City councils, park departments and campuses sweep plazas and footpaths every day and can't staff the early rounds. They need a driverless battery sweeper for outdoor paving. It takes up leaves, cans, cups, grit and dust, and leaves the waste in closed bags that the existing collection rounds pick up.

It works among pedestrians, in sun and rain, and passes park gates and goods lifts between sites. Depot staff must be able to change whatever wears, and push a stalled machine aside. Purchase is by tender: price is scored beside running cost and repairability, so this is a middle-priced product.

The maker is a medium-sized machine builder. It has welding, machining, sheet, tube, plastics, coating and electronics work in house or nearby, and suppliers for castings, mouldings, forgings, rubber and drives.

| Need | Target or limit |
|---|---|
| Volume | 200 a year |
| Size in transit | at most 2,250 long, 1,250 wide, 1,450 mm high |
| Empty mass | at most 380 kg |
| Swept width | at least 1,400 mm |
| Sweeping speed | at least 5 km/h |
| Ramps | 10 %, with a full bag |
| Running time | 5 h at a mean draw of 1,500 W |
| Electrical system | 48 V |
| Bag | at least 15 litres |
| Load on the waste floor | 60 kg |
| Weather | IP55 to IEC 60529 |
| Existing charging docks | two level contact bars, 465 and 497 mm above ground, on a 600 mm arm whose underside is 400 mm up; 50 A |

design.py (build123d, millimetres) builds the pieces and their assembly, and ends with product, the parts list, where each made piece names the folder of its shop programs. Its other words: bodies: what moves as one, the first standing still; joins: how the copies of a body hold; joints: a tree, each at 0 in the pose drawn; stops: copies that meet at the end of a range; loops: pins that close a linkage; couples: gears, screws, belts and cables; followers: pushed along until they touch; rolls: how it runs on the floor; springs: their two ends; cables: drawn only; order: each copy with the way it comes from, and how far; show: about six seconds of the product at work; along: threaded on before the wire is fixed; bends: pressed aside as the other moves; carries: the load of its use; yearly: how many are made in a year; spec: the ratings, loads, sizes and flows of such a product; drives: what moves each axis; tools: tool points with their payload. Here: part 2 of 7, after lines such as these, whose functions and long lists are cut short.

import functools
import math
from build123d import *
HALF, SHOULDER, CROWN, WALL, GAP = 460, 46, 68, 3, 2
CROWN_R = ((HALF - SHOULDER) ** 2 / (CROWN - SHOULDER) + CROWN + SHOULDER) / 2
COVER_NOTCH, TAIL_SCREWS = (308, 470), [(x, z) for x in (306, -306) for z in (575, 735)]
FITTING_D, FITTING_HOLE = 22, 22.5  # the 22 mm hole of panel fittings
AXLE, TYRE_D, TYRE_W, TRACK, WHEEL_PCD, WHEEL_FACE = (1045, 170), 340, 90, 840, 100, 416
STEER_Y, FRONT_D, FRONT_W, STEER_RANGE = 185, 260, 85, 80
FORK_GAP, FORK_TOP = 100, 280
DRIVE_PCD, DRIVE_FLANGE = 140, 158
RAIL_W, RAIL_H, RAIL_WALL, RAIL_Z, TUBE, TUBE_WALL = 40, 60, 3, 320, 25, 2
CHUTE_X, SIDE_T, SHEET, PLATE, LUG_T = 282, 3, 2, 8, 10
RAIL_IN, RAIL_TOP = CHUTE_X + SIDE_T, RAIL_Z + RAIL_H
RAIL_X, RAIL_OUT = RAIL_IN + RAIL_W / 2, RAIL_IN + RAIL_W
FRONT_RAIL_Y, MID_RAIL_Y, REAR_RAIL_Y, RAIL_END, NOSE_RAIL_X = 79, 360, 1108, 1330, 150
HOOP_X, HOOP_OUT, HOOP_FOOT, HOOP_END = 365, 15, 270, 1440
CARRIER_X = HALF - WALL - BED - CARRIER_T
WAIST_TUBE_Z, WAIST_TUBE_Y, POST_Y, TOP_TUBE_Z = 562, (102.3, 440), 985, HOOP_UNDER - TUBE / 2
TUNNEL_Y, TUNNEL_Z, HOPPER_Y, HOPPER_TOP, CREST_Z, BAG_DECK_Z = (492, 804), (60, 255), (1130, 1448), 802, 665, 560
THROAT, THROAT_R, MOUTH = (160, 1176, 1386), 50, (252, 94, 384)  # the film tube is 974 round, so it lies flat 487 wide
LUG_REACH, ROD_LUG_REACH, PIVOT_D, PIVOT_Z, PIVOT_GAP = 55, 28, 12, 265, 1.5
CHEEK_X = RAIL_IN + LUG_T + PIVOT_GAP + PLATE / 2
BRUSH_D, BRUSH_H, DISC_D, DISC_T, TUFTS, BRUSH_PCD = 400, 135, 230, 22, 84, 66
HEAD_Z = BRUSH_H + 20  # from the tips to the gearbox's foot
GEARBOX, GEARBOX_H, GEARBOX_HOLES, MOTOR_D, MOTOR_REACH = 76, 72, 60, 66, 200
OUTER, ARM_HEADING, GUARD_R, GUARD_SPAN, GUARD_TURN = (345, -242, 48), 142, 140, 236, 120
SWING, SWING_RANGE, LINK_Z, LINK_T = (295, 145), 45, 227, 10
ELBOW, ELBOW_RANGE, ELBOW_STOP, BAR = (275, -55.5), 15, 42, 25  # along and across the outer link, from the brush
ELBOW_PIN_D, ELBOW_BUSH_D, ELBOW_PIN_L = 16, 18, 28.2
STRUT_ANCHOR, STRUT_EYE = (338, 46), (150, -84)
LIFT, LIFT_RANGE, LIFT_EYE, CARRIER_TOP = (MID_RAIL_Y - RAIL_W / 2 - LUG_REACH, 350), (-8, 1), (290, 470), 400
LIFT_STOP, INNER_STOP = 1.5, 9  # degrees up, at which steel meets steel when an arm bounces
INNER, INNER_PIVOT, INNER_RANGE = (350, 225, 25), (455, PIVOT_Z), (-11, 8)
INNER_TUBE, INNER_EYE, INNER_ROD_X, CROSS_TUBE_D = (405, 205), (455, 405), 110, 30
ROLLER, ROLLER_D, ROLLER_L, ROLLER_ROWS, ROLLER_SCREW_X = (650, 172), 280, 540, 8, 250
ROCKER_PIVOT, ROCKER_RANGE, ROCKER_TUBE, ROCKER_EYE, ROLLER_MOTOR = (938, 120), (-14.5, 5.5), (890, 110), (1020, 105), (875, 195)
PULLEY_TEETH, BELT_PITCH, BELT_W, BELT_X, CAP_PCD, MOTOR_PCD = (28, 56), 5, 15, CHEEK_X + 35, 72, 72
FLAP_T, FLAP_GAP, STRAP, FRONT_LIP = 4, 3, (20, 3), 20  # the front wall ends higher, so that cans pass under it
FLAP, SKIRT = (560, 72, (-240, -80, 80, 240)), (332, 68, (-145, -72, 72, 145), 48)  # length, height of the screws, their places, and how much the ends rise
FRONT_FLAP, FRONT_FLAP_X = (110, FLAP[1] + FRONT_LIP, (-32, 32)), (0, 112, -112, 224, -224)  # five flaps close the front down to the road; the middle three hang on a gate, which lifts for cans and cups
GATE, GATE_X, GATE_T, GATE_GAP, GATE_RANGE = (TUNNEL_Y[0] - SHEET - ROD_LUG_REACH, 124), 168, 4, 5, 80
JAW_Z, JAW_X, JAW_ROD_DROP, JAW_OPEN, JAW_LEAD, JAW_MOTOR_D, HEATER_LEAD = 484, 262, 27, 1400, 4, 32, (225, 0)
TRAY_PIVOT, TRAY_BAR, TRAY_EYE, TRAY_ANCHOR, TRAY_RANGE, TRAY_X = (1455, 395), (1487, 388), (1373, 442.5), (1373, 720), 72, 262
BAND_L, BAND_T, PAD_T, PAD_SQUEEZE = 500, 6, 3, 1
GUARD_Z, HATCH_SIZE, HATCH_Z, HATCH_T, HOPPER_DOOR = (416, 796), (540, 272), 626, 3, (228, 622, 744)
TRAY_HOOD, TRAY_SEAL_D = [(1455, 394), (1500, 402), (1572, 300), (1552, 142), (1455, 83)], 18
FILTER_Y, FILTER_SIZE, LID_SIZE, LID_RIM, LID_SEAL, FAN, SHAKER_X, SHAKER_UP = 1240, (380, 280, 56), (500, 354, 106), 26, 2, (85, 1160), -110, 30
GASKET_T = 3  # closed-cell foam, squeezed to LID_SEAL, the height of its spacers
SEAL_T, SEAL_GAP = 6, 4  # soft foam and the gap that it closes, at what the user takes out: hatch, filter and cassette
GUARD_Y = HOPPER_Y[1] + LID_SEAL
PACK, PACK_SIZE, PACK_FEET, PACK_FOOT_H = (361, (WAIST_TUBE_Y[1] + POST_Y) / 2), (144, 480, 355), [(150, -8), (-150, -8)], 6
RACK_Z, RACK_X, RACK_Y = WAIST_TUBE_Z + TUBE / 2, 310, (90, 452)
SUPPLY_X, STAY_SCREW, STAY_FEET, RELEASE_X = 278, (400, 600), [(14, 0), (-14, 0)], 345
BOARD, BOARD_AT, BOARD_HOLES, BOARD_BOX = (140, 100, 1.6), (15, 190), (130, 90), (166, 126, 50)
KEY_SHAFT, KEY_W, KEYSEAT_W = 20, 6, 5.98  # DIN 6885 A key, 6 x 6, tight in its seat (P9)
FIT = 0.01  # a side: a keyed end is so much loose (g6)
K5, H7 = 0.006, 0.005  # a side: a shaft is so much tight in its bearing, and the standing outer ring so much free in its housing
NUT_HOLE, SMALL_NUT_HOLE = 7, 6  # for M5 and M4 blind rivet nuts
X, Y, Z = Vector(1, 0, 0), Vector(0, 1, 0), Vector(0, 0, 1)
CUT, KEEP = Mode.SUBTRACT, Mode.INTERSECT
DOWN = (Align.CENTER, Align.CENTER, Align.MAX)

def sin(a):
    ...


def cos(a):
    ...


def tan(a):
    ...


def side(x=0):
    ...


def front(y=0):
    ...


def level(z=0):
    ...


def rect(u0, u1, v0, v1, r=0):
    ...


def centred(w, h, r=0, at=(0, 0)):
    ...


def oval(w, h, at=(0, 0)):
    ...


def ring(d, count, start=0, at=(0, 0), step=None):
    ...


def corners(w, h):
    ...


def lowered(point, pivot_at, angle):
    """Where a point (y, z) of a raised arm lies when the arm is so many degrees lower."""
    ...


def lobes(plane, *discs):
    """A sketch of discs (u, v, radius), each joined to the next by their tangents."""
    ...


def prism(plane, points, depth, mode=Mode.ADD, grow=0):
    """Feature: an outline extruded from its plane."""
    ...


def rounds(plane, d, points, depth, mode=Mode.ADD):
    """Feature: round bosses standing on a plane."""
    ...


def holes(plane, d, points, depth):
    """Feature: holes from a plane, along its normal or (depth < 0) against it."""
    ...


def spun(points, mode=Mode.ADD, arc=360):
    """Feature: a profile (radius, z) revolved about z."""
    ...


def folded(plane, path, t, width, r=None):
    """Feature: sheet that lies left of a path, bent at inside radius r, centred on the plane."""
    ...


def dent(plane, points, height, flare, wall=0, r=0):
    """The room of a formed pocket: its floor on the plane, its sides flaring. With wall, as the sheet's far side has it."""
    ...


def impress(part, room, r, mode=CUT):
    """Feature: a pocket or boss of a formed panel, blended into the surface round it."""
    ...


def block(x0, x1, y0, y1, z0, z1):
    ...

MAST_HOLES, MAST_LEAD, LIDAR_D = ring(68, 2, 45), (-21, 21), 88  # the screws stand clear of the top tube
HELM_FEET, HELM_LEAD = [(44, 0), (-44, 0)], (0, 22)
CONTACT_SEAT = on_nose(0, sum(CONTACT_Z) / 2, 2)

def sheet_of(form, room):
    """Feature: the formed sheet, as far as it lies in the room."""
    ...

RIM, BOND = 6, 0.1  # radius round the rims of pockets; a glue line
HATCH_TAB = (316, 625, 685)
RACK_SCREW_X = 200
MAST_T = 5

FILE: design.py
def make_mast_plate():
    with BuildPart() as part:
        rounds(Plane.XY, LIDAR_D - 4, [(0, 0)], -MAST_T)
        holes(Plane.XY, 6.6, MAST_HOLES, -MAST_T)
        holes(Plane.XY, 12, [MAST_LEAD], -MAST_T)
        holes(Plane.XY, 9, [(0, 0)], -MAST_T)  # vents the tube
    return part.part


def make_helm_plate():
    with BuildPart() as part:
        prism(Plane.XY, rect(-HELM_FEET[0][0] - 12, HELM_FEET[0][0] + 12, -16, HELM_LEAD[1] + 11, 12), -MAST_T)
        holes(Plane.XY, 6, HELM_FEET, -MAST_T)
        holes(Plane.XY, 10, [HELM_LEAD, (0, 0)], -MAST_T)
    return part.part


def make_bumper_bar():
    """Welded under the hoops' feet, it backs the safety edge; y points forward from the crease."""
    back, waist = HOOP_OUT - TUBE - 4, HOOP_X - 30
    half = [(waist - 25, HOOP_OUT, 20), (waist, back, 10), (HALF - 12, back, 5), (HALF - 12, 22, 10), (HALF - SHOULDER + 6, SHOULDER - 4), (HALF - SHOULDER + 6, CROWN)]
    with BuildPart() as part:
        prism(Plane.XY, half + [(-x, *rest) for x, *rest in half[::-1]], PLATE)
        rounds(Plane.XY, 2 * (CROWN_R - WALL - 0.5), [(0, CROWN - CROWN_R)], PLATE, KEEP)
    return part.part


BUFFER_T, DOCK_STAY_X, SILL_STAY = 3, 45, (580, 132)


def make_dock_stay():
    """Takes the dock's push from behind the charging contacts to the waist tube."""
    y, z = WAIST_TUBE_Y[0], WAIST_TUBE_Z - TUBE / 2
    low, high = ((CONTACT_SEAT * Pos(0, v, -WALL - BUFFER_T)).position for v in (-22, 22))
    with BuildPart() as part:
        prism(side(-SIDE_T / 2), [(low.Y, low.Z), (low.Y + 25, low.Z, 20), (y + TUBE / 2, z - 30, 20), (y + TUBE / 2, z), (y - TUBE / 2, z), (high.Y + 15, high.Z, 10), (high.Y, high.Z)], SIDE_T)
    return part.part


def make_sill_stay():
    """A gusset under the pack's shelf, whose leg props the foot of the side carrier."""
    toe, z = CARRIER_X - BUFFER_T, SILL_STAY[1]
    with BuildPart() as part:
        prism(level(-SIDE_T / 2), [(RAIL_OUT, RAIL_TOP), (RAIL_OUT, RAIL_Z), (375, RAIL_Z, 12), (405, z - 22, 10), (toe, z - 22), (toe, z + 22), (toe - 12, z + 22, 4), (toe - 12, RAIL_Z, 20), (toe - 32, RAIL_TOP - 36, 20), (toe - 32, RAIL_TOP)], SIDE_T)
    return part.part


DRIVE_SCREWS, HUB_SPIGOT = ring(DRIVE_PCD, 4, 45), 72


def make_steering_plate():
    with BuildPart() as part:
        prism(Plane.XY, rect(-NOSE_RAIL_X - 12, NOSE_RAIL_X + 12, FRONT_RAIL_Y - STEER_Y, MID_RAIL_Y - STEER_Y, 15), LUG_T)
        for s in (1, -1):  # the swing motors dip here as the arms go down
            prism(Plane.XY, centred(140, 64, 10, (s * (NOSE_RAIL_X + 8), SWING[1] - 11 - STEER_Y)), LUG_T, CUT)
        holes(Plane.XY, HUB_SPIGOT + 0.5, [(0, 0)], LUG_T)
        holes(Plane.XY, 9, DRIVE_SCREWS, LUG_T)
    return part.part


def make_axle_plate():
    with BuildPart() as part:
        prism(Plane.XY, [(-80, -80, 50), (80, -80, 50), (80, RAIL_TOP - 8 - AXLE[1], 8), (-80, RAIL_TOP - 8 - AXLE[1], 8)], -LUG_T)
        holes(Plane.XY, HUB_SPIGOT + 0.5, [(0, 0)], -LUG_T)
        holes(Plane.XY, 9, DRIVE_SCREWS, -LUG_T)
    return part.part


def make_pivot_lug(t):
    with BuildPart() as part:
        prism(Plane.XY, [(-20, -20, 19), (20, -20, 19), (20, LUG_REACH), (-20, LUG_REACH)], -t)
        holes(Plane.XY, 10, [(0, 0)], -t)
    return part.part


def make_rocker_lug(t):
    """Reaches down from the main rail, between the roller's motor and the wheel's."""
    (y, z), plane = ROCKER_PIVOT, side(-t / 2)
    with BuildPart() as part:
        prism(plane, [(y - 24, z - 20, 18), (y + 16, z - 20, 18), (y + 47, z + 60, 40), (y + 47, RAIL_Z), (y - 23, RAIL_Z), (y - 2, z + 120, 40), (y - 2, z + 70, 40)], t)
        holes(plane, 10, [ROCKER_PIVOT], t)
    return part.part


ROD_PIN_HOLE = 8.3


def make_rod_lug(hole=ROD_PIN_HOLE):
    with BuildPart() as part:
        prism(side(-PLATE / 2), [(-13, -13, 12), (13, -13, 12), (13, ROD_LUG_REACH), (-13, ROD_LUG_REACH)], PLATE)
        holes(side(-PLATE / 2), hole, [(0, 0)], PLATE)
    return part.part


ANCHOR_D, ANCHOR_L, ANCHOR_T = 20, CHEEK_X + PLATE / 2 - RAIL_IN, 6


def make_anchor_boss():
    with BuildPart() as part:
        Cylinder(ANCHOR_D / 2, ANCHOR_L, align=DOWN)
        holes(Plane.XY, 8, [(0, 0)], -ANCHOR_L)
    return part.part


def make_anchor_plate():
    """Spreads the tray rod's push over the side plate."""
    with BuildPart() as part:
        rounds(Plane.XY, 90, [(0, 0)], ANCHOR_T)
        holes(Plane.XY, ANCHOR_D + 0.4, [(0, 0)], ANCHOR_T)
    return part.part


ROOF_KNEE = TUNNEL_Y[0] + HOPPER_TOP - SHEET - TUNNEL_Z[1]  # the roof rises at 45 degrees
CHAMBER_FLOOR, AXLE_LEAD, BAGGER_LEAD, FILL_EYE = [(HOPPER_Y[0], 225), (HOPPER_Y[1] - SHEET - 0.8, MOUTH[1] - SHEET)], (885, 296), (1060, 430), (sum(THROAT[1:]) / 2, 765)
FILL_TILT, BAG_EYE = 38, (1420, 150)  # the fill sensors' axes pass 40 inside the throat and meet in the bag at z 400; it is full at z 405, below the jaw and low enough to slide out under the mouth's upper edge


LOOM_HOLE, LOOM_X, HANGER_Y = 32, 347, (424, 720)


def make_loom_hanger():
    """Carries the motor cables beside the main rail, clear of the rockers."""
    rail, up = RAIL_OUT - LOOM_X, RAIL_TOP - 25 - AXLE_LEAD[1]
    with BuildPart() as part:
        prism(level(-SIDE_T / 2), [(rail, -24, 10), (24, -24, 20), (24, 20, 20), (rail + 12, up, 4), (rail, up)], SIDE_T)
        holes(level(-SIDE_T / 2), LOOM_HOLE, [(0, 0)], SIDE_T)
    return part.part


def make_side_plate():
    (front_wall, rear_wall), (low, knee), end = TUNNEL_Y, TUNNEL_Z, HOPPER_Y[1]
    plane = side(-SIDE_T / 2)
    with BuildPart() as part:
        prism(plane, [(front_wall - 10, low - 2, 5), (rear_wall + 12, low - 2, 5), (rear_wall + 12, low + 24, 10), (rear_wall + 5, low + 50, 10), (rear_wall + 5, knee - 5, 10), (HOPPER_Y[0] - 12, knee - 5, 10), (HOPPER_Y[0] - 12, 210, 10), (end, MOUTH_FRAME_Z[0] - 2, 2),
                      (end, HOPPER_TOP, 3), (ROOF_KNEE - 14, HOPPER_TOP, 10), (ROOF_KNEE - 14 - HOPPER_TOP + RAIL_TOP, RAIL_TOP, 10), (front_wall - 10, RAIL_TOP, 5)], SIDE_T)
        prism(plane, rect(ROLLER[0] - 24, ROLLER[0] + 28, 0, ROLLER[1] + 48, 20), SIDE_T, CUT)  # the roller's shaft comes in from below
        holes(plane, LOOM_HOLE, [AXLE_LEAD], SIDE_T)
        holes(plane, 18, [BAGGER_LEAD], SIDE_T)
        holes(plane, FITTING_HOLE, [FILL_EYE, BAG_EYE], SIDE_T)
        holes(plane, NUT_HOLE, [(ROLLER[0] + y, SKIRT[1]) for y in SKIRT[2]], SIDE_T)
    return part.part


SHAKER_SCREWS, FILTER_SCREWS = corners(FILTER_SIZE[0] + 72, 120), corners(FILTER_SIZE[0] + 30, 220)
MOUTH_FRAME_Z, BLOWER, BLOWER_EARS = (68, GUARD_Z[0] + 20), (-205, 272), [(50, 0), (-50, 0)]
LOW_GUARD_SCREWS, HIGH_GUARD_SCREWS = ([(x, z) for x in (-220, 0, 220)] for z in (GUARD_Z[0] + 10, GUARD_Z[1] - 12))
DECK_FLANGE_Z, DECK_GUARD_SCREWS, SIDE_GUARD_SCREWS = BAG_DECK_Z + 30, [(x, BAG_DECK_Z + 18) for x in (-170, 0, 170)], [(s * (RAIL_IN + ROD_LUG_REACH), 604) for s in (1, -1)]
GUARD_FIXINGS = LOW_GUARD_SCREWS + HIGH_GUARD_SCREWS + DECK_GUARD_SCREWS + SIDE_GUARD_SCREWS
BAR_SCREWS = [(x, -JAW_ROD_DROP) for x in (-170, 0, 170)]
LID_SCREWS, LID_SPACER_HOLE = [(s * (LID_SIZE[0] / 2 + LID_RIM - 10), y) for s in (1, -1) for y in (-140, 0, 140)] + corners(300, LID_SIZE[1] + 2 * LID_RIM - 20), 10.5


def make_chute_roof():
    with BuildPart() as part:
        folded(side(), [(TUNNEL_Y[0], TUNNEL_Z[0] + FRONT_LIP), (TUNNEL_Y[0], TUNNEL_Z[1]), (ROOF_KNEE, HOPPER_TOP - SHEET)], SHEET, 2 * CHUTE_X)
        holes(front(TUNNEL_Y[0]), NUT_HOLE, [(x + u, FRONT_FLAP[1]) for x in FRONT_FLAP_X[3:] for u in FRONT_FLAP[2]], SHEET)
    return part.part


def make_hopper_top():
    """The filter's ledge, folded down at the back."""
    top, back = HOPPER_TOP - SHEET, HOPPER_Y[1] - SHEET
    ledge = level(HOPPER_TOP).shift_origin((0, FILTER_Y, HOPPER_TOP))
    with BuildPart() as part:
        folded(side(), [(ROOF_KNEE, top), (back, top), (back, GUARD_Z[1] - 26)], SHEET, 2 * CHUTE_X)
        prism(ledge, centred(*FILTER_SIZE[:2], 6), -SHEET, CUT, 2)
        holes(ledge, NUT_HOLE, LID_SCREWS + SHAKER_SCREWS + FILTER_SCREWS, -SHEET)
        holes(front(HOPPER_Y[1]), NUT_HOLE, HIGH_GUARD_SCREWS, SHEET)
    return part.part


def make_chute_floor():
    with BuildPart() as part:
        folded(side(), [(THROAT[1], BAG_DECK_Z + 0.85), (HOPPER_Y[0], CREST_Z), (TUNNEL_Y[1], TUNNEL_Z[1]), (TUNNEL_Y[1], TUNNEL_Z[0])], SHEET, 2 * CHUTE_X)
        holes(front(TUNNEL_Y[1]), NUT_HOLE, [(x, FLAP[1]) for x in FLAP[2]], -SHEET)
    return part.part


def make_bag_chamber():
    """Deck with the throat and a flange for the guard's gasket, front wall, and the slope that the bag slides out on."""
    wall = front(HOPPER_Y[0])
    with BuildPart() as part:
        folded(side(), [(HOPPER_Y[1] - SHEET, DECK_FLANGE_Z), (HOPPER_Y[1] - SHEET, BAG_DECK_Z), (HOPPER_Y[0], BAG_DECK_Z), *CHAMBER_FLOOR], SHEET, 2 * CHUTE_X)
        prism(level(BAG_DECK_Z), rect(-THROAT[0], THROAT[0], *THROAT[1:], THROAT_R), -SHEET, CUT)
        holes(front(HOPPER_Y[1]), NUT_HOLE, DECK_GUARD_SCREWS, SHEET)
        holes(wall, JAW_MOTOR_D + 1, [(s * JAW_X, JAW_Z) for s in (1, -1)], -SHEET)  # the bar's gasket closes round the motors and the heater's lead
        holes(wall, 10, [(HEATER_LEAD[0], JAW_Z)], -SHEET)
        holes(wall, NUT_HOLE, [(x, JAW_Z + v) for x, v in BAR_SCREWS], -SHEET)
        holes(wall, SMALL_NUT_HOLE, [(BLOWER[0] + u, BLOWER[1]) for u, _ in BLOWER_EARS], -SHEET)
        holes(wall, 8, [BLOWER, *ring(24, 6, at=BLOWER)], -SHEET)
    return part.part


LINER_T = 1


def make_floor_liner():
    """Bright sheet, as wide as the mouth, on elastic adhesive: a bag slides on it from 15 degrees, and the floor slopes 23.."""
    with BuildPart() as part:
        prism(Plane.XY, rect(2 - MOUTH[0], MOUTH[0] - 2, 6 - math.dist(*CHAMBER_FLOOR), -1, 5), LINER_T)
    return part.part


def make_mouth_frame():
    """The tray's seal closes on it."""
    with BuildPart() as part:
        prism(front(HOPPER_Y[1]), rect(-CHUTE_X, CHUTE_X, *MOUTH_FRAME_Z), SHEET)
        prism(front(HOPPER_Y[1]), rect(-MOUTH[0], MOUTH[0], *MOUTH[1:], 10), SHEET, CUT)
        holes(front(HOPPER_Y[1]), NUT_HOLE, LOW_GUARD_SCREWS, SHEET)
    return part.part


CASSETTE_X, CASSETTE_H, CASSETTE_PLAY = THROAT[0] + 32, 44, 3.5  # the play of each side, for the weldment, the coat and the sun
CASSETTE_Z = BAG_DECK_Z - SHEET - SEAL_GAP - CASSETTE_H


def make_cassette_rail():
    with BuildPart() as part:
        folded(front(), [(CASSETTE_X + CASSETTE_PLAY, BAG_DECK_Z - SHEET), (CASSETTE_X + CASSETTE_PLAY, CASSETTE_Z), (CASSETTE_X - 16, CASSETTE_Z)], SHEET, HOPPER_Y[1] - HOPPER_Y[0] - 16)
    return part.part


SLOPE_ANGLE, SIDE_SLOPE_ANGLE = 45, 40


def make_hopper_slope():
    with BuildPart() as part:
        prism(Plane.XY, rect(-CHUTE_X, CHUTE_X, 0, (HOPPER_Y[1] - THROAT[2] - 2) / cos(SLOPE_ANGLE)), SHEET)
    return part.part


def make_side_slope():
    """Fitted between the chute's crest and the rear slope; x runs up it from the throat."""
    length, back, foot = (CHUTE_X - THROAT[0] - 2) / cos(SIDE_SLOPE_ANGLE), HOPPER_Y[1], THROAT[2] + 2 - SHEET / sin(SLOPE_ANGLE)
    lean = (THROAT[1] - HOPPER_Y[0]) / (CREST_Z - BAG_DECK_Z - 1)
    with BuildPart() as part:
        prism(level(-SHEET / 2), [(0, THROAT[1] + lean), (length, THROAT[1] + lean * (1 - length * sin(SIDE_SLOPE_ANGLE))), (length, back), ((back - foot) * tan(SLOPE_ANGLE) / sin(SIDE_SLOPE_ANGLE), back), (0, foot)], SHEET)
    return part.part


SHELF_T, STAY_REACH = 4, POST_Y - PACK[1] - PACK_SIZE[1] / 2


def make_pack_shelf():
    half = PACK_SIZE[0] / 2
    with BuildPart() as part:
        folded(side(), [(-half - 5, -30), (-half - 5, 0), (half - 4, 0)], SHELF_T, PACK_SIZE[1] + 10)
        holes(Plane.XY, 20, PACK_FEET, SHELF_T)
    return part.part


def make_pack_stay():
    """Screwed on after the pack is in; y points to the pack. Its slots take up 4 either way, and the wide hole 2.5."""
    up = STAY_SCREW[1] - RACK_Z
    with BuildPart() as part:
        folded(side(), [(-15, 0), (STAY_REACH, 0), (STAY_REACH, up + 17)], SHELF_T, 50)
        for at in STAY_FEET:
            prism(Plane.XY, oval(5.5, 13.5, at), SHELF_T, CUT)
        holes(front(STAY_REACH), 13, [(0, up)], SHELF_T)
    return part.part


FITTING_LUG_REACH = 20


def make_fitting_lug():
    """For a 22 mm fitting; y points to its root."""
    with BuildPart() as part:
        prism(Plane.XY, [(-19, -19, 12), (19, -19, 12), (19, FITTING_LUG_REACH), (-19, FITTING_LUG_REACH)], -SIDE_T)
        holes(Plane.XY, FITTING_HOLE, [(0, 0)], -SIDE_T)
    return part.part


# ---- Wheel hubs and steering head: one housing serves all three. z points away from the gearmotor.

HUB_SEATS, HUB_L, RING_GAP, HUB_X = (14, 40), 66, 0.5, RAIL_OUT + LUG_T
BALL_W, TAPER_W, NUT_T = 16, 17.25, 7  # 6206 is 30 x 62 x 16; 30206 is 30 x 62 x 17.25; the KM5 nut is M25 x 1.5
SPACER_Z = HUB_SEATS[0] - 0.2  # the spacer is longer than the housing's land, so that the ball bearings aren't braced against each other
SHAFT_END, SHAFT_NECK, DRIVE_KEY, LONG_KEY, SHORT_KEY = -64, -14, -39, 40, 20


def keyseat(z, length):
    """Feature: seat for a DIN 6885 A key in a 20 shaft along z, on its +y side."""
    with BuildSketch(front(KEY_SHAFT / 2 - 3.5)) as seat:
        with Locations((0, z)):
            SlotOverall(length, KEYSEAT_W, rotation=90)
    extrude(seat.sketch, -10, mode=CUT)


def keyed_bore(z0, z1):
    """Feature: 20 bore with a DIN 6885 keyway on its +y side."""
    holes(level(z0), KEY_SHAFT, [(0, 0)], z1 - z0)
    prism(level(z0), rect(-KEY_W / 2, KEY_W / 2, 0, KEY_SHAFT / 2 + 2.8), z1 - z0, CUT)


def make_hub_housing():
    (a, b), seat, end = HUB_SEATS, 31 + H7, 1 - LUG_T
    with BuildPart() as part:
        spun([(31.5, end), (HUB_SPIGOT / 2 - 0.5, end), (HUB_SPIGOT / 2, end + 0.5), (HUB_SPIGOT / 2, 0), (DRIVE_FLANGE / 2, 0), (DRIVE_FLANGE / 2, 10), (39, 10), (39, HUB_L - 1), (38, HUB_L), (32, HUB_L), (seat, HUB_L - 1), (seat, b), (28, b), (28, a), (seat, a), (seat, end + 0.5)])
        holes(Plane.XY, 9, DRIVE_SCREWS, 10)
    return part.part


def spindle_end(face):
    """Profile from the keyed end up to the bearing seat, for a nut that bears at z = face."""
    return [(0, SHAFT_END), (9, SHAFT_END), (10 - FIT, SHAFT_END + 1), (10 - FIT, SHAFT_NECK), (11.5, SHAFT_NECK), (12.5, SHAFT_NECK + 1), (12.5, face - 1.5), (11.3, face - 1.5), (11.3, face + 1.5), (14.5, face + 1.5), (15 + K5, face + 2)]


def make_axle():
    shoulder, face = HUB_SEATS[1] + BALL_W, WHEEL_FACE - HUB_X
    with BuildPart() as part:
        spun([*spindle_end(SPACER_Z - BALL_W), (15 + K5, shoulder), (19.3, shoulder), (20, shoulder + 1.5), (20, face - 12), (62, face - 12), (62, face), (20, face), (20, face + 12), (16, face + 16), (0, face + 16)])
        holes(level(face), 10, ring(WHEEL_PCD, 5, 90), -12)
        keyseat(DRIVE_KEY, LONG_KEY)
    return part.part


def make_bearing_spacer():
    with BuildPart() as part:
        spun(rect(15.25, 19, SPACER_Z, HUB_SEATS[1]))
    return part.part


def make_steering_stem():
    shoulder, crown = HUB_SEATS[1] + TAPER_W, RAIL_TOP - FORK_TOP
    with BuildPart() as part:
        spun([*spindle_end(HUB_SEATS[0] - TAPER_W), (15 + K5, shoulder), (19.5, shoulder), (20, shoulder + 0.7), (20, crown), (15, crown), (15, crown + LUG_T - 2), (14, crown + LUG_T - 1), (0, crown + LUG_T - 1)])
        keyseat(DRIVE_KEY, LONG_KEY)
    return part.part


def make_fork_crown():
    with BuildPart() as part:
        prism(Plane.XY, centred(FORK_GAP + 2 * PLATE + 12, 84, 6), -LUG_T)
        holes(Plane.XY, 30.4, [(0, 0)], -LUG_T)
    return part.part


def make_fork_leg():
    top = FORK_TOP - LUG_T - FRONT_D / 2
    with BuildPart() as part:
        prism(side(-PLATE / 2), [(-22, -26, 20), (22, -26, 20), (36, top), (-36, top)], PLATE)
        holes(side(-PLATE / 2), 16.5, [(0, 0)], PLATE)
    return part.part


# ---- Outer brush arms

CHEEK_OFF, SWING_TUBE_Z, BUSH_HOLE = 24, (245, CARRIER_TOP - PLATE), 14
HEAD = Pos(*OUTER) * Rot(0, 0, ARM_HEADING)
ELBOW_AT, EYE_AT = (HEAD * Pos(*ELBOW)).position, (HEAD * Pos(*STRUT_EYE)).position
STOP_HEAD = 13
STOPS_AT = [(HEAD * Pos(*ELBOW) * Rot(0, 0, turn) * Pos(-ELBOW_STOP, s * (BAR + STOP_HEAD) / 2)).position for turn, s in ((0, 1), (ELBOW_RANGE, -1))]
GEARBOX_SCREWS, SWING_SCREWS = corners(GEARBOX_HOLES, GEARBOX_HOLES), corners(GEARBOX_HOLES + 4, 46)
BAR_Z, BRACKET_T, GUARD_T = LINK_Z - 2 - BAR / 2 - OUTER[2], 4, 3


def make_carrier_cheek(lever=False):
    """Its finger reaches under the front rail, and stops the arm while the inner link is 9 below the nose's safety edge.."""
    plane, top = side(-PLATE / 2), SWING_TUBE_Z[1]
    tip, root = (lowered((y, RAIL_Z), LIFT, LIFT_STOP) for y in (FRONT_RAIL_Y - 7, SWING[1] - 22))
    finger = [(SWING[1] - 22, root[1], 6), (*tip, 3), (tip[0], tip[1] - 18, 8), (SWING[1] - 10, RAIL_Z - 34, 30), (SWING[1] + 30, RAIL_Z, 30)]
    with BuildPart() as part:
        prism(plane, [(SWING[1] - 22, top), *finger, (LIFT[0] + 24, LIFT[1] - 24, 22), (LIFT[0] + 24, top - 10, 20), (LIFT[0] - 40, top)], PLATE)
        if lever:
            extrude(lobes(plane, (LIFT[0], LIFT[1] + 10, 22), (*LIFT_EYE, 13)), PLATE, dir=X)
            holes(plane, ROD_PIN_HOLE, [LIFT_EYE], PLATE)
        holes(plane, BUSH_HOLE, [LIFT], PLATE)
    return part.part


def make_carrier_top():
    with BuildPart() as part:
        prism(Plane.XY, centred(GEARBOX + 8, GEARBOX + 2, 6), -PLATE)
        holes(Plane.XY, 37, [(0, 0)], -PLATE)
        holes(Plane.XY, 6, SWING_SCREWS, -PLATE)
    return part.part


def make_swing_tube():
    length = SWING_TUBE_Z[1] - SWING_TUBE_Z[0]
    with BuildPart() as part:
        spun([(14.5, 0), (20, 0), (20, length), (14.5, length), (14, length - 0.5), (14, length - 24), (13, length - 24), (13, 24), (14, 24), (14, 0.5)])
    return part.part


SWING_TOP, SWING_FLANGE, SWING_PLAY = CARRIER_TOP + GEARBOX_H - LINK_Z, 1.5, 3


def make_swing_shaft():
    """The gearbox alone locates it endwise: its collar stands clear of the lower bush by more than the welded carrier strays.."""
    collar, neck = SWING_TUBE_Z[0] - SWING_FLANGE - SWING_PLAY - LINK_Z, CARRIER_TOP - LINK_Z
    with BuildPart() as part:
        spun([(0, 1), (11.5, 1), (12, 1.5), (12, LINK_T), (17, LINK_T), (17, collar), (12.47, collar), (12.47, neck - 1), (11.5, neck), (10 - FIT, neck), (10 - FIT, SWING_TOP - 2), (9, SWING_TOP - 1), (0, SWING_TOP - 1)])
        holes(level(SWING_TOP - 1), 8, [(0, 0)], -20)
        keyseat(SWING_TOP - 45, LONG_KEY)
    return part.part


def make_inner_link():
    """Swings the outer link; its short prong takes the spring strut."""
    plane, elbow = level(-LINK_T / 2), (ELBOW_AT.X, ELBOW_AT.Y)
    with BuildPart() as part:
        extrude(lobes(plane, (*STRUT_ANCHOR, 12), (*SWING, 28), (*elbow, 24)), LINK_T, dir=Z)
        extrude(lobes(plane, (STOPS_AT[0].X, STOPS_AT[0].Y, 13), (*elbow, 20), (STOPS_AT[1].X, STOPS_AT[1].Y, 13)), LINK_T, dir=Z)
        holes(plane, 24.4, [SWING], LINK_T)
        holes(plane, ELBOW_PIN_D, [elbow], LINK_T)
        holes(plane, 8, [(p.X, p.Y) for p in STOPS_AT], LINK_T)
        holes(plane, 6, [STRUT_ANCHOR], LINK_T)
    return part.part


def make_elbow_pin():
    """Welded into the inner link, whose underside is z = 0.."""
    r = ELBOW_PIN_D / 2 - FIT
    with BuildPart() as part:
        spun([(0, -ELBOW_PIN_L), (r - 0.5, -ELBOW_PIN_L), (r, 0.5 - ELBOW_PIN_L), (r, LINK_T), (12, LINK_T), (12, LINK_T + 3), (0, LINK_T + 3)])
        holes(level(-ELBOW_PIN_L), 8, [(0, 0)], 20)
    return part.part


def make_outer_link():
    with BuildPart() as part:
        prism(side(-30), centred(BAR, BAR), ELBOW[0] + 44)
        holes(level(-BAR / 2), ELBOW_BUSH_D, [(ELBOW[0], 0)], BAR)
    return part.part


STRUT_LUG_T, STRUT_PIN = 6, 20


def make_strut_lug():
    reach = ELBOW[1] - BAR / 2 - STRUT_EYE[1]
    with BuildPart() as part:
        prism(Plane.XY, [(-11, -11, 9), (11, -11, 9), (22, reach), (-22, reach)], -STRUT_LUG_T)
        holes(Plane.XY, 6, [(0, 0)], -STRUT_LUG_T)
    return part.part


def make_motor_bracket():
    """A pan round three sides of the gearbox; z = 0 is its floor."""
    inside, height = -ELBOW[1] - BAR / 2 - BRACKET_T, 58
    with BuildPart() as part:
        folded(side(3), [(inside, height), (inside, 0), (-inside, 0), (-inside, height)], BRACKET_T, 2 * inside)
        folded(front(), [(0, 0), (-inside - 5, 0), (-inside - 5, height)], BRACKET_T, 2 * (inside - BRACKET_T))
        holes(Plane.XY, 28, [(0, 0)], -BRACKET_T)
        holes(Plane.XY, 6.6, GEARBOX_SCREWS, -BRACKET_T)
    return part.part


GUARD_SCREWS = ring(2 * GUARD_R - 28, 5, GUARD_TURN - 100, step=50)


def make_guard():
    plane = level(-GUARD_T / 2)
    with BuildPart() as part:
        rounds(plane, 2 * GUARD_R - 12, [(0, 0)], GUARD_T)
        prism(plane.rotated((0, 0, GUARD_TURN)), rect(-200, (GUARD_R - 6) * cos(GUARD_SPAN / 2), -200, 200), GUARD_T, CUT)
        holes(plane, 28, [(0, 0)], GUARD_T)
        holes(plane, 6.6, GEARBOX_SCREWS, GUARD_T)
        holes(plane, 4.5, GUARD_SCREWS, GUARD_T)
    return part.part


def make_brush_hub():
    """z = 0 is the brush's top.."""
    with BuildPart() as part:
        spun([(9, -24), (18.5, -24), (19, -23.5), (19, 0), (42, 0), (42, 8), (9, 8)])
        keyed_bore(-24, 8)
        holes(Plane.XY, 6, ring(BRUSH_PCD, 3, 90), 8)
    return part.part


# ---- Inner brush arms and roller rockers

INNER_DECK_Z = INNER[2] + HEAD_Z


def make_inner_cheek():
    """Its horn stops under the middle rail."""
    plane, horn = side(-PLATE / 2), [(*lowered((MID_RAIL_Y + y, RAIL_Z), INNER_PIVOT, INNER_STOP), 4) for y in (10, -10)]
    with BuildPart() as part:
        prism(plane, [(INNER_TUBE[0] - 60, INNER_TUBE[1]), INNER_TUBE, *horn], PLATE)
        extrude(lobes(plane, (*INNER_TUBE, 24), (*INNER_PIVOT, 20)), PLATE, dir=X)
        prism(plane, [(INNER[1] - 40, INNER_DECK_Z), (INNER[1] + 45, INNER_DECK_Z), (INNER_TUBE[0], INNER_TUBE[1] - 18), (INNER_TUBE[0] + 5, INNER_TUBE[1] + 30), (INNER[1] - 40, INNER_DECK_Z + 24, 12)], PLATE)
        holes(plane, BUSH_HOLE, [INNER_PIVOT], PLATE)
    return part.part


def make_inner_deck():
    with BuildPart() as part:
        prism(Plane.XY, rect(-44, 44, -44, INNER[0] - CHEEK_X + PLATE + 2, 10), -PLATE)
        holes(Plane.XY, 28, [(0, 0)], -PLATE)
        holes(Plane.XY, 6.6, GEARBOX_SCREWS, -PLATE)
    return part.part


CROSS_TUBE_L = 2 * CHEEK_X - PLATE


def make_cross_tube():
    with BuildPart() as part:
        spun(rect(CROSS_TUBE_D / 2 - 3, CROSS_TUBE_D / 2, -CROSS_TUBE_L / 2, CROSS_TUBE_L / 2))
        holes(front(CROSS_TUBE_D), 4.5, [(0, 60)], CROSS_TUBE_D)  # vent
    return part.part


def make_lever(root, eye, hole=ROD_PIN_HOLE):
    plane = side(-PLATE / 2)
    with BuildPart() as part:
        extrude(lobes(plane, (*root, 24), (*eye, 13)), PLATE, dir=X)
        holes(plane, CROSS_TUBE_D + 0.4, [root], PLATE)
        holes(plane, hole, [eye], PLATE)
    return part.part


ROCKER_OUT, CAP_SCREWS, MOTOR_SCREWS, IDLER_FLOAT = CHEEK_X + PLATE / 2, ring(CAP_PCD, 2), ring(MOTOR_PCD, 4, 45), 1
PULLEY_X = (ROCKER_OUT + 14, ROCKER_OUT + 45)
BELT_SET, BELT_GUARD_X, BELT_GUARD_SCREWS = 3, (ROCKER_OUT + 8, ROCKER_OUT + 60 + WALL), [(730, 180), (810, 188)]


def make_rocker():
    plane = side(-PLATE / 2)
    with BuildPart() as part:
        extrude(lobes(plane, (*ROLLER, 49), (*ROLLER_MOTOR, 50), (*ROCKER_PIVOT, 22)), PLATE, dir=X)
        extrude(lobes(plane, (*ROLLER_MOTOR, 40), (*ROCKER_TUBE, 22)), PLATE, dir=X)
        prism(plane, rect(ROLLER[0] - 15.5, ROLLER[0] + 15.5, 0, ROLLER[1] + 15.5, 15), PLATE, CUT)
        holes(plane, 8, ring(CAP_PCD, 2, at=ROLLER), PLATE)
        for width, at in [(40.5, ROLLER_MOTOR), *((8.3, at) for at in ring(MOTOR_PCD, 4, 45, ROLLER_MOTOR))]:  # the motor slides to tension the belt
            prism(plane, oval(width + 2 * BELT_SET, width, at), PLATE, CUT)
        holes(plane, BUSH_HOLE, [ROCKER_PIVOT], PLATE)
        holes(plane, 5, BELT_GUARD_SCREWS, PLATE)
    return part.part


@functools.cache
def belt_guard_form(wall):
    with BuildPart() as part:
        extrude(lobes(side(BELT_GUARD_X[1] - wall), (*ROLLER, 54 - wall), (*ROLLER_MOTOR, 35 - wall)), -66 + wall, taper=-3)
        fillet(part.faces().sort_by(Axis.X)[-1].edges(), 8 - wall)
    return part.part

def make_belt_guard():
    with BuildPart() as part:
        sheet_of(belt_guard_form, block(BELT_GUARD_X[0], 400, 0, 1600, 0, 400))
        holes(side(BELT_GUARD_X[1]), 5.5, BELT_GUARD_SCREWS, -WALL)
    return part.part


def make_bearing_cap(play=0):
    """Seat for a 6204: 20 x 47 x 14. The pulley's side locates the shaft; on the idle side the bearing has play both ways."""
    depth = 14 + 2 * play
    with BuildPart() as part:
        spun([(24, 0), (46, 0), (46, 6), (28, 6), (28, depth + 2), (27, depth + 3), (18, depth + 3), (18, depth), (23.5 + H7, depth), (23.5 + H7, 0.5)])
        holes(Plane.XY, 9, CAP_SCREWS, 6)
    return part.part


def make_roller_shaft():
    near, far, idle, seat = PULLEY_X[1] - 1, -PULLEY_X[0] - IDLER_FLOAT, -ROCKER_OUT - IDLER_FLOAT, 10 + K5
    with BuildPart() as part:
        spun([(0, far), (9, far), (seat, far + 1), (seat, idle), (12.5, idle), (12.5, ROCKER_OUT), (seat, ROCKER_OUT), (seat, PULLEY_X[0] - 1), (10 - FIT, PULLEY_X[0]), (10 - FIT, near - 1), (9, near), (0, near)])
        holes(level(near), 8, [(0, 0)], -20)
        holes(front(15), 6, [(0, s * ROLLER_SCREW_X) for s in (1, -1)], 30)
        keyseat(sum(PULLEY_X) / 2, SHORT_KEY)
    return part.part


def flap_outline(length, height, ends=0):
    """Where the ends rise, the roller's shaft sinks between them."""
    half, low, top, notch = length / 2, FLAP_GAP - height, 12, 58
    dip = [(notch, top + ends, 3), (notch, top, 3), (-notch, top, 3), (-notch, top + ends, 3)] if ends else []
    return [(-half, low, 3), (half, low, 3), (half, top + ends, 3), *dip, (-half, top + ends, 3)]


def make_flap(length, height, screws, ends=0):
    with BuildPart() as part:
        prism(Plane.XY, flap_outline(length, height, ends), FLAP_T)
        holes(Plane.XY, 5.5, [(x, 0) for x in screws], FLAP_T)
    return part.part


def make_clamp_strip(length, height, screws, ends=0):
    with BuildPart() as part:
        prism(Plane.XY, centred(length - 6, STRAP[0], 3), STRAP[1])
        holes(Plane.XY, 5.5, [(x, 0) for x in screws], STRAP[1])
    return part.part


GATE_BACK, GATE_MOTOR_HOLES, GATE_FLAT = TUNNEL_Y[0] - SHEET - 3, [(0, 17.5), (0, -17.5)], 3


def make_gate():
    """Its left ear is clamped on the flat of the motor's shaft; the right one floats on a pin."""
    (y, z), half = GATE, GATE_X - 2 * GATE_T - 2
    with BuildPart() as part:
        folded(level(z), [(GATE_X, y - 10), (GATE_X, GATE_BACK), (-GATE_X, GATE_BACK), (-GATE_X, y - 10)], GATE_T, 20)
        prism(front(GATE_BACK), [(-half, FRONT_FLAP[1] - 10, 4), (half, FRONT_FLAP[1] - 10, 4), (half, z), (-half, z)], GATE_T)
        holes(front(GATE_BACK), 5, [(x + u, FRONT_FLAP[1]) for x in FRONT_FLAP_X[:3] for u in FRONT_FLAP[2]], GATE_T)
        holes(side(-GATE_X), ROD_PIN_HOLE, [GATE], GATE_T)
        holes(side(GATE_X), 8.1, [GATE], -GATE_T)
        prism(side(GATE_X), rect(y - 5, y + 5, z + GATE_FLAT + 0.05, z + 5), -GATE_T)
    return part.part


def make_gate_lug():
    """Carries the gate's motor on the tunnel's front wall."""
    with BuildPart() as part:
        prism(Plane.XY, [(-22, -25, 16), (8, -25, 10), (ROD_LUG_REACH, -14), (ROD_LUG_REACH, 25), (-22, 25, 16)], -GATE_T)
        holes(Plane.XY, 13, [(0, 0)], -GATE_T)
        holes(Plane.XY, 4.5, GATE_MOTOR_HOLES, -GATE_T)
    return part.part


# ---- Bagger, tray, filter box and control rack

JAW_T, JAW_BUSH_L, JAW_MOTOR_HOLES = 20, 50, [(0, 13), (0, -13)]
JAW_SCREWS, JAW_RODS = ([(s * JAW_X, v) for s in (1, -1)] for v in (0, -JAW_ROD_DROP))
JAW_OUTLINE = rect(-JAW_X - 16, JAW_X + 16, -40, 20)
BAR_FACE = HOPPER_Y[0] + SHEET + LID_SEAL + JAW_T
JAW_TRAVEL = JAW_OPEN - BAR_FACE - BAND_T - PAD_T + PAD_SQUEEZE


def make_jaw():
    """Drawn to the seal bar by a lead screw at each end, in line with its pad."""
    with BuildPart() as part:
        prism(Plane.XY, JAW_OUTLINE, -JAW_T)
        holes(Plane.XY, 16, JAW_RODS, -JAW_T)
        holes(Plane.XY, 20, JAW_SCREWS, -JAW_T)
        holes(front(0), 5, [(u, -JAW_T / 2) for u, _ in JAW_SCREWS], -20)  # set screws for the lead nuts
    return part.part


def make_seal_bar():
    """The standing jaw, on the chamber's front wall. It carries the heater band and both motors, and the guide rods float in it.."""
    with BuildPart() as part:
        prism(Plane.XY, JAW_OUTLINE, -JAW_T)
        holes(Plane.XY, 12.2, JAW_RODS, -JAW_T)
        holes(Plane.XY, 11, JAW_SCREWS, -JAW_T)
        holes(Plane.XY, 8, [(-HEATER_LEAD[0], HEATER_LEAD[1])], -JAW_T)
        holes(Plane.XY, 5.5, BAR_SCREWS, -JAW_T)
        holes(Plane.XY, 4.5, [(u, v) for u, _ in JAW_SCREWS for _, v in JAW_MOTOR_HOLES], -JAW_T)
    return part.part


BAR_GASKET = rect(-CHUTE_X, CHUTE_X, -44, 24), {LID_SPACER_HOLE: BAR_SCREWS, JAW_MOTOR_D - 1: JAW_SCREWS, 5: [(-HEATER_LEAD[0], HEATER_LEAD[1])]}


def make_gasket(t, blank, punched, windows=()):
    """Self-adhesive foam sheet."""
    with BuildPart() as part:
        prism(Plane.XY, blank, t)
        for d, points in punched.items():
            holes(Plane.XY, d, points, t)
        for opening in windows:
            prism(Plane.XY, opening, t, CUT)
    return part.part


def make_bar_gasket():
    """Between the chamber's wall and the seal bar."""
    return make_gasket(GASKET_T, *BAR_GASKET)


HATCH_SCREWS, HATCH_SWITCH = corners(HATCH_SIZE[0] - 40, HATCH_SIZE[1] - 72) + [(85, -26), (-85, -26)], (-304, sum(HATCH_TAB[1:]) / 2)
HATCH_FLANGE, GUARD_X, SEAL_LAND = 22, RAIL_IN + 3, 12
CASSETTE_WINDOW = rect(-CASSETTE_X - CASSETTE_PLAY, CASSETTE_X + CASSETTE_PLAY, CASSETTE_Z - 3, BAG_DECK_Z - SHEET, 3)


def make_jaw_guard():
    """Closes hopper and chamber behind, and carries the guide rods, the hatch and the tail. Film and filter pass through its windows."""
    plane, (low, high), (tail_x, tail_high), tail_low = front(GUARD_Y), GUARD_Z, TAIL_SCREWS[1], TAIL_SCREWS[0][1]
    half = [(GUARD_X, low, 8), (GUARD_X, tail_low - 20, 6), (tail_x + 20, tail_low - 20, 10), (tail_x + 20, tail_high + 20, 10), (GUARD_X, tail_high + 20, 6), (GUARD_X, high, 8)]
    with BuildPart() as part:
        prism(plane, half + [(-x, z, r) for x, z, r in half[::-1]], -SIDE_T)
        prism(plane, rect(-HOPPER_DOOR[0], *HOPPER_DOOR, 8), -SIDE_T, CUT)
        prism(plane, CASSETTE_WINDOW, -SIDE_T, CUT)
        holes(plane, 5.5, GUARD_FIXINGS, -SIDE_T)
        holes(plane, 6.6, [(u, JAW_Z + v) for u, v in JAW_RODS], -SIDE_T)
        holes(plane, NUT_HOLE, TAIL_SCREWS + [(u, HATCH_Z + v) for u, v in HATCH_SCREWS], -SIDE_T)
        holes(plane, FITTING_HOLE, [HATCH_SWITCH], -SIDE_T)
    return part.part


def guard_gasket():
    """A frame on the rims of chamber and hopper, with a tab for each side screw."""
    (x, z), inside = SIDE_GUARD_SCREWS[0], GUARD_X - SEAL_LAND
    half = [(GUARD_X, GUARD_Z[0], 8), (GUARD_X, z - 12, 3), (x + 12, z - 12, 8), (x + 12, z + 12, 8), (GUARD_X, z + 12, 3), (GUARD_X, GUARD_Z[1], 8)]
    nuts = [(u, HATCH_Z + v) for u, v in HATCH_SCREWS[4:]]
    return half + [(-u, v, r) for u, v, r in half[::-1]], {LID_SPACER_HOLE: GUARD_FIXINGS + nuts}, [rect(-inside, inside, *span, 6) for span in ((MOUTH_FRAME_Z[1], BAG_DECK_Z + 2), (HOPPER_DOOR[1], GUARD_Z[1] - 26))]


def make_guard_gasket():
    return make_gasket(GASKET_T, *guard_gasket())


def make_hatch():
    """Its flanges keep it flat on its gasket. Its tabs are the grips."""
    (x, z0, z1), half = HATCH_TAB, HATCH_SIZE[1] / 2
    with BuildPart() as part:
        folded(side(), [(-half, HATCH_FLANGE), (-half, 0), (half, 0), (half, HATCH_FLANGE)], HATCH_T, HATCH_SIZE[0])
        prism(Plane.XY, rect(-x, x, z0 - HATCH_Z, z1 - HATCH_Z, 10), HATCH_T)
        holes(Plane.XY, 8.5, HATCH_SCREWS, HATCH_T)
    return part.part


def hatch_gasket():
    """A narrow frame round each window of the guard, and round the screws between them. Its lower corners hold the cassette home."""
    (x, sill, lintel), (foot, head) = HOPPER_DOOR, (CASSETTE_WINDOW[k][1] for k in (0, 2))
    rooms = [(CASSETTE_X - SEAL_LAND, foot, head), (x, head + SEAL_LAND, sill - SEAL_LAND), (x, sill, lintel)]
    return rect(-x - SEAL_LAND, x + SEAL_LAND, foot - SEAL_LAND + 1 - HATCH_Z, lintel + SEAL_LAND - HATCH_Z, 8), {}, [rect(-u, u, z0 - HATCH_Z, z1 - HATCH_Z, 6) for u, z0, z1 in rooms]


def make_hatch_gasket():
    return make_gasket(SEAL_T, *hatch_gasket())


GUIDE_L = GUARD_Y - BAR_FACE + JAW_T - 4


def make_guide_rod():
    with BuildPart() as part:
        spun([(0, -GUIDE_L), (5, -GUIDE_L), (6, 1 - GUIDE_L), (6, -0.5), (5.5, 0), (0, 0)])
        holes(Plane.XY, 6, [(0, 0)], -16)
    return part.part


@functools.cache
def make_tray_hood():
    with BuildPart() as part:
        folded(side(), TRAY_HOOD, SHEET, 2 * TRAY_X, 4)
    return part.part


TRAY_BAR_D, TRAY_EYE_R = 20, 12


@functools.cache
def make_tray_side():
    with BuildPart() as part:
        prism(side(-SHEET / 2), TRAY_HOOD, SHEET, grow=SHEET + 1)
        holes(side(-SHEET / 2), TRAY_BAR_D + 0.4, [TRAY_BAR], SHEET)
    return part.part


def make_tray_seal():
    """A round safety edge on the tray's rim, which seals it too; its upper run lies on the hinge's axis."""
    (y, top), (_, low), x, r = TRAY_PIVOT, TRAY_HOOD[-1], TRAY_X + SHEET / 2, TRAY_SEAL_D / 2
    with BuildPart() as part:
        prism(front(y + r), rect(-x - r, x + r, low - r, top + r, r + 3), TRAY_SEAL_D)
        prism(front(y + r), rect(r - x, x - r, low + r, top - r, 2), TRAY_SEAL_D, CUT)
        fillet(part.edges().filter_by(Plane.XZ), r - 1)
        add([make_tray_hood(), *(make_tray_side().moved(Pos(s * x)) for s in (1, -1))], mode=CUT)
    return part.part


def make_tray_bar():
    with BuildPart() as part:
        Cylinder(TRAY_BAR_D / 2, 2 * ROCKER_OUT)
    return part.part


def make_tray_cheek(lever=False):
    """The left one's arm takes the push rod; the right one's stands under the tray switch when the tray is shut."""
    plane = side(-PLATE / 2)
    with BuildPart() as part:
        extrude(lobes(plane, (*TRAY_BAR, 18), (*TRAY_PIVOT, 19), (*TRAY_EYE, TRAY_EYE_R)), PLATE, dir=X)
        holes(plane, TRAY_BAR_D + 0.4, [TRAY_BAR], PLATE)
        holes(plane, BUSH_HOLE, [TRAY_PIVOT], PLATE)
        if lever:
            holes(plane, 8, [TRAY_EYE], PLATE)
    return part.part


LID_OUTLINE, FAN_ON_LID, FAN_SCREWS = centred(LID_SIZE[0] + 2 * LID_RIM, LID_SIZE[1] + 2 * LID_RIM), (FAN[0], FAN[1] - FILTER_Y), ring(130, 4, 45)
LID_WINDOW, SHAKER_FEET, SHAKER_LEAD, SHAKER_T = centred(*LID_SIZE[:2], 24), [(0, 34), (0, -34)], (SHAKER_X - 100, 0), 5
LID_BEADS, BEAD_DEPTH = [oval(16, 270, (-150, 0)), oval(16, 270, (-70, 0)), oval(200, 16, (100, 100))], 10
LID_GASKET = LID_OUTLINE, {LID_SPACER_HOLE: LID_SCREWS}, [LID_WINDOW]


@functools.cache
def lid_form(wall):
    with BuildPart() as part:
        prism(level(-10), LID_OUTLINE, 10 + WALL - wall, grow=12)
        add(dent(level(LID_SIZE[2]).rotated((0, 180, 0)), centred(LID_SIZE[0] - 12, LID_SIZE[1] - 12, 20), LID_SIZE[2] + 5, 3, -wall))
        fillet(part.faces().sort_by(Axis.Z)[-1].edges(), 12 - wall)
        for bead in LID_BEADS:
            impress(part, dent(level(LID_SIZE[2] - BEAD_DEPTH), bead, BEAD_DEPTH + 2, 35, wall, 4), RIM - wall)
    return part.part


def make_filter_lid():
    top = level(LID_SIZE[2])
    with BuildPart() as part:
        sheet_of(lid_form, block(LID_OUTLINE[0][0], LID_OUTLINE[2][0], LID_OUTLINE[0][1], LID_OUTLINE[2][1], 0, 200))
        holes(top, 100, [FAN_ON_LID], -WALL)
        holes(top, 5.5, ring(130, 4, 45, FAN_ON_LID), -WALL)
        holes(top, 8, [SHAKER_LEAD], -WALL)
        holes(Plane.XY, 5.5, LID_SCREWS, WALL)
    return part.part


def make_lid_gasket():
    return make_gasket(GASKET_T, *LID_GASKET)


def make_shaker_frame():
    """Stands on four rubber mounts on the steel ledge, and lies on the tips of the pleats.."""
    with BuildPart() as part:
        prism(Plane.XY, centred(2 * SHAKER_SCREWS[0][0] + 18, 180, 10), SHAKER_T)
        holes(Plane.XY, 62, [(x, y) for x in (-175, -20, 65, 150) for y in (42, -42)], SHAKER_T)
        holes(Plane.XY, 5.5, SHAKER_SCREWS, SHAKER_T)
        holes(Plane.XY, 5, [(SHAKER_X, v) for _, v in SHAKER_FEET], SHAKER_T)
    return part.part


# Cased units: length, width and height; the upper and the lower row of sockets; x and y of each copy
RACKED = {"Computer": ((180, 130, 60), ("rear camera", "screen", "helm", "antenna", "lidar", "safety", "supply"), ("right eye", "rear depth", "microphone", "speaker", "depth", "brow", "left eye", "board"), [(-200, 190)]),
          "Safety relay": ((166, 110, 60), ("board", "computer", "traction", "heater", "edge", "front rods", "rear rods", "coil", "stop"), ("supply", "hatch", "tray switch", "tray edge", "right ring", "left ring", "charger", "jaw"), [(210, 200)]),
          "Traction driver": ((110, 100, 50), ("plus", "minus", "safe", "bus in", "bus out"), ("left", "right"), [(-225, 375)]),
          "Brush driver": ((76, 100, 50), ("supply", "bus in", "bus out"), ("outer", "swing", "inner"), [(0, 375), (-104, 375)]),
          "Rod driver": ((90, 100, 50), ("supply", "enable", "bus in", "bus out"), ("first", "second", "third", "fourth", "fifth"), [(110, 375), (-65, 525)]),
          "Servo driver": ((110, 100, 50), ("plus", "minus", "fan", "bus in", "bus out"), ("roller", "steering"), [(236, 375)]),
          "Main switch": ((90, 80, 60), ("plus out", "minus out", "minus in", "plus in"), (), [(215, 535)]),
          "Converter": ((130, 100, 50), ("computer", "board", "safety", "plus", "minus"), (), [(75, 525)]),
          "Seal controller": ((110, 100, 50), ("bus out", "supply", "enable", "bus in"), ("right sensor", "right beam", "blower", "heater", "left beam", "left sensor"), [(-198, 525)]),
          "Fuse": ((76, 80, 50), ("plus in", "minus in", "plus out"), ("plus converter", "minus converter", "minus out"), [(210, 730)]),
          "Contactor": ((76, 80, 65), ("plus in", "minus in", "coil"), ("plus out", "minus out"), [(100, 730)]),
          "Branch fuses": ((110, 80, 50), ("plus in", "minus in", "left brushes", "right brushes", "bagger"), ("plus servo", "minus servo", "plus traction", "minus traction"), [(-30, 730)]),
          "Charge relay": ((110, 80, 50), ("plus dock", "minus dock", "minus out", "plus out"), ("interlock", "pilot", "plus inlet", "minus inlet"), [(-180, 730)])}
AISLES, SOCKET_PITCH, SOCKET_Z = (290, 630), 18, (36, 14)  # drivers and computer stand on the rack, the supply and the bagger's drivers on a shelf between the packs
RACK_SLOTS, RACK_SLOT = [(x, AISLES[0]) for *_, places in RACKED.values() for x, y in places if AISLES[0] < y < RACK_Y[1]], (92, 36)
BOARD_SCREWS, BOARD_UP, BOX_SCREWS = corners(*BOARD_HOLES), 13, corners(BOARD_BOX[0] - 12, BOARD_BOX[1] - 12)
SOCKET_ROWS = {40: ("computer", "right door", "drivers", "beacon", "left door", "safety", "supply"), -40: ("right sonars", "right pod", "infrared", "dock", "buttons", "headlamps", "left pod", "left sonars")}
BOARD_SOCKETS = {name: (15.5 * (k - len(row) / 2 + 0.5), y) for y, row in SOCKET_ROWS.items() for k, name in enumerate(row)}


def ears(length):
    return [(s * (length / 2 + 6), 0) for s in (1, -1)]


EAR_HOLES = [(x + u, y) for (length, *_), _, _, places in [*RACKED.values(), (BOARD_BOX, (), (), [BOARD_AT])] for x, y in places for u, _ in ears(length)]
RACK_HOLES, SUPPLY_HOLES = [at for at in EAR_HOLES if at[1] < RACK_Y[1]], [at for at in EAR_HOLES if at[1] > RACK_Y[1]]


def make_rack():
    with BuildPart() as part:
        folded(front(sum(RACK_Y) / 2), [(-RACK_X, 25), (-RACK_X, 0), (RACK_X, 0), (RACK_X, 25)], SHEET, RACK_Y[1] - RACK_Y[0])
        for at in RACK_SLOTS:
            prism(Plane.XY, oval(*RACK_SLOT, at), SHEET, CUT)
        holes(Plane.XY, 5.5, [(s * RACK_SCREW_X, y) for s in (1, -1) for y in WAIST_TUBE_Y], SHEET)
        holes(Plane.XY, SMALL_NUT_HOLE, RACK_HOLES, SHEET)
    return part.part


def make_supply_shelf():
    """Welded between the waist tube and the chute's roof.."""
    y, z = WAIST_TUBE_Y[1] + TUBE / 2 + SHEET, RACK_Z - SHEET
    knee = TUNNEL_Y[0] + z - TUNNEL_Z[1] - SHEET / sin(45)
    with BuildPart() as part:
        folded(side(), [(y, z - 20), (y, z), (knee, z), (knee + 16, z + 16)], SHEET, 2 * SUPPLY_X)
        holes(level(z), SMALL_NUT_HOLE, SUPPLY_HOLES, SHEET)
    return part.part


def make_controller_board():
    with BuildPart() as part:
        prism(Plane.XY, centred(*BOARD[:2]), BOARD[2])
        holes(Plane.XY, 3.2, BOARD_SCREWS, BOARD[2])
    return part.part


# ---- Bought parts, to their catalogue sizes

def hexagon(af):
    return ring(af / cos(30), 6)


@functools.cache
def make_socket_screw(d, length):
    """ISO 4762."""
    head, key = {3: (5.5, 2.5), 4: (7, 3), 5: (8.5, 4), 6: (10, 5), 8: (13, 6), 16: (24, 14)}[d]
    with BuildPart() as part:
        spun([(0, -length), (d / 2, -length), (d / 2, 0), (head / 2, 0), (head / 2, d), (0, d)])
        prism(level(d), hexagon(key), -d / 2, CUT)
    return part.part


@functools.cache
def make_button_screw(d, length):
    """ISO 7380."""
    head, height = d * 1.9 - 0.9 * (d == 6), d * 0.55
    with BuildPart() as part:
        spun([(0, -length), (d / 2, -length), (d / 2, 0), (head / 2, 0), (head / 2, height / 4), (head / 3.5, height), (0, height)])
        prism(level(height), hexagon(d * 0.6), -height / 2, CUT)
    return part.part


def make_tapping_screw():
    """Pan head, 6.3 x 16."""
    with BuildPart() as part:
        spun([(0, -16), (0.65, -16), (3.15, -11), (3.15, 0), (6, 0), (6, 3), (3.95, 5.2), (0, 5.2)])
    return part.part


@functools.cache
def make_countersunk_screw(d, length):
    """ISO 10642."""
    with BuildPart() as part:
        spun([(0, -length), (d / 2, -length), (d / 2, -0.62 * d), (1.12 * d, 0), (0, 0)])
        prism(Plane.XY, hexagon(d * 0.6), -2, CUT)
    return part.part


@functools.cache
def make_wheel_bolt():
    """ISO 4017 M10 x 16."""
    with BuildPart() as part:
        Cylinder(5, 16, align=DOWN)
        prism(Plane.XY, hexagon(16), 6.4)
    return part.part
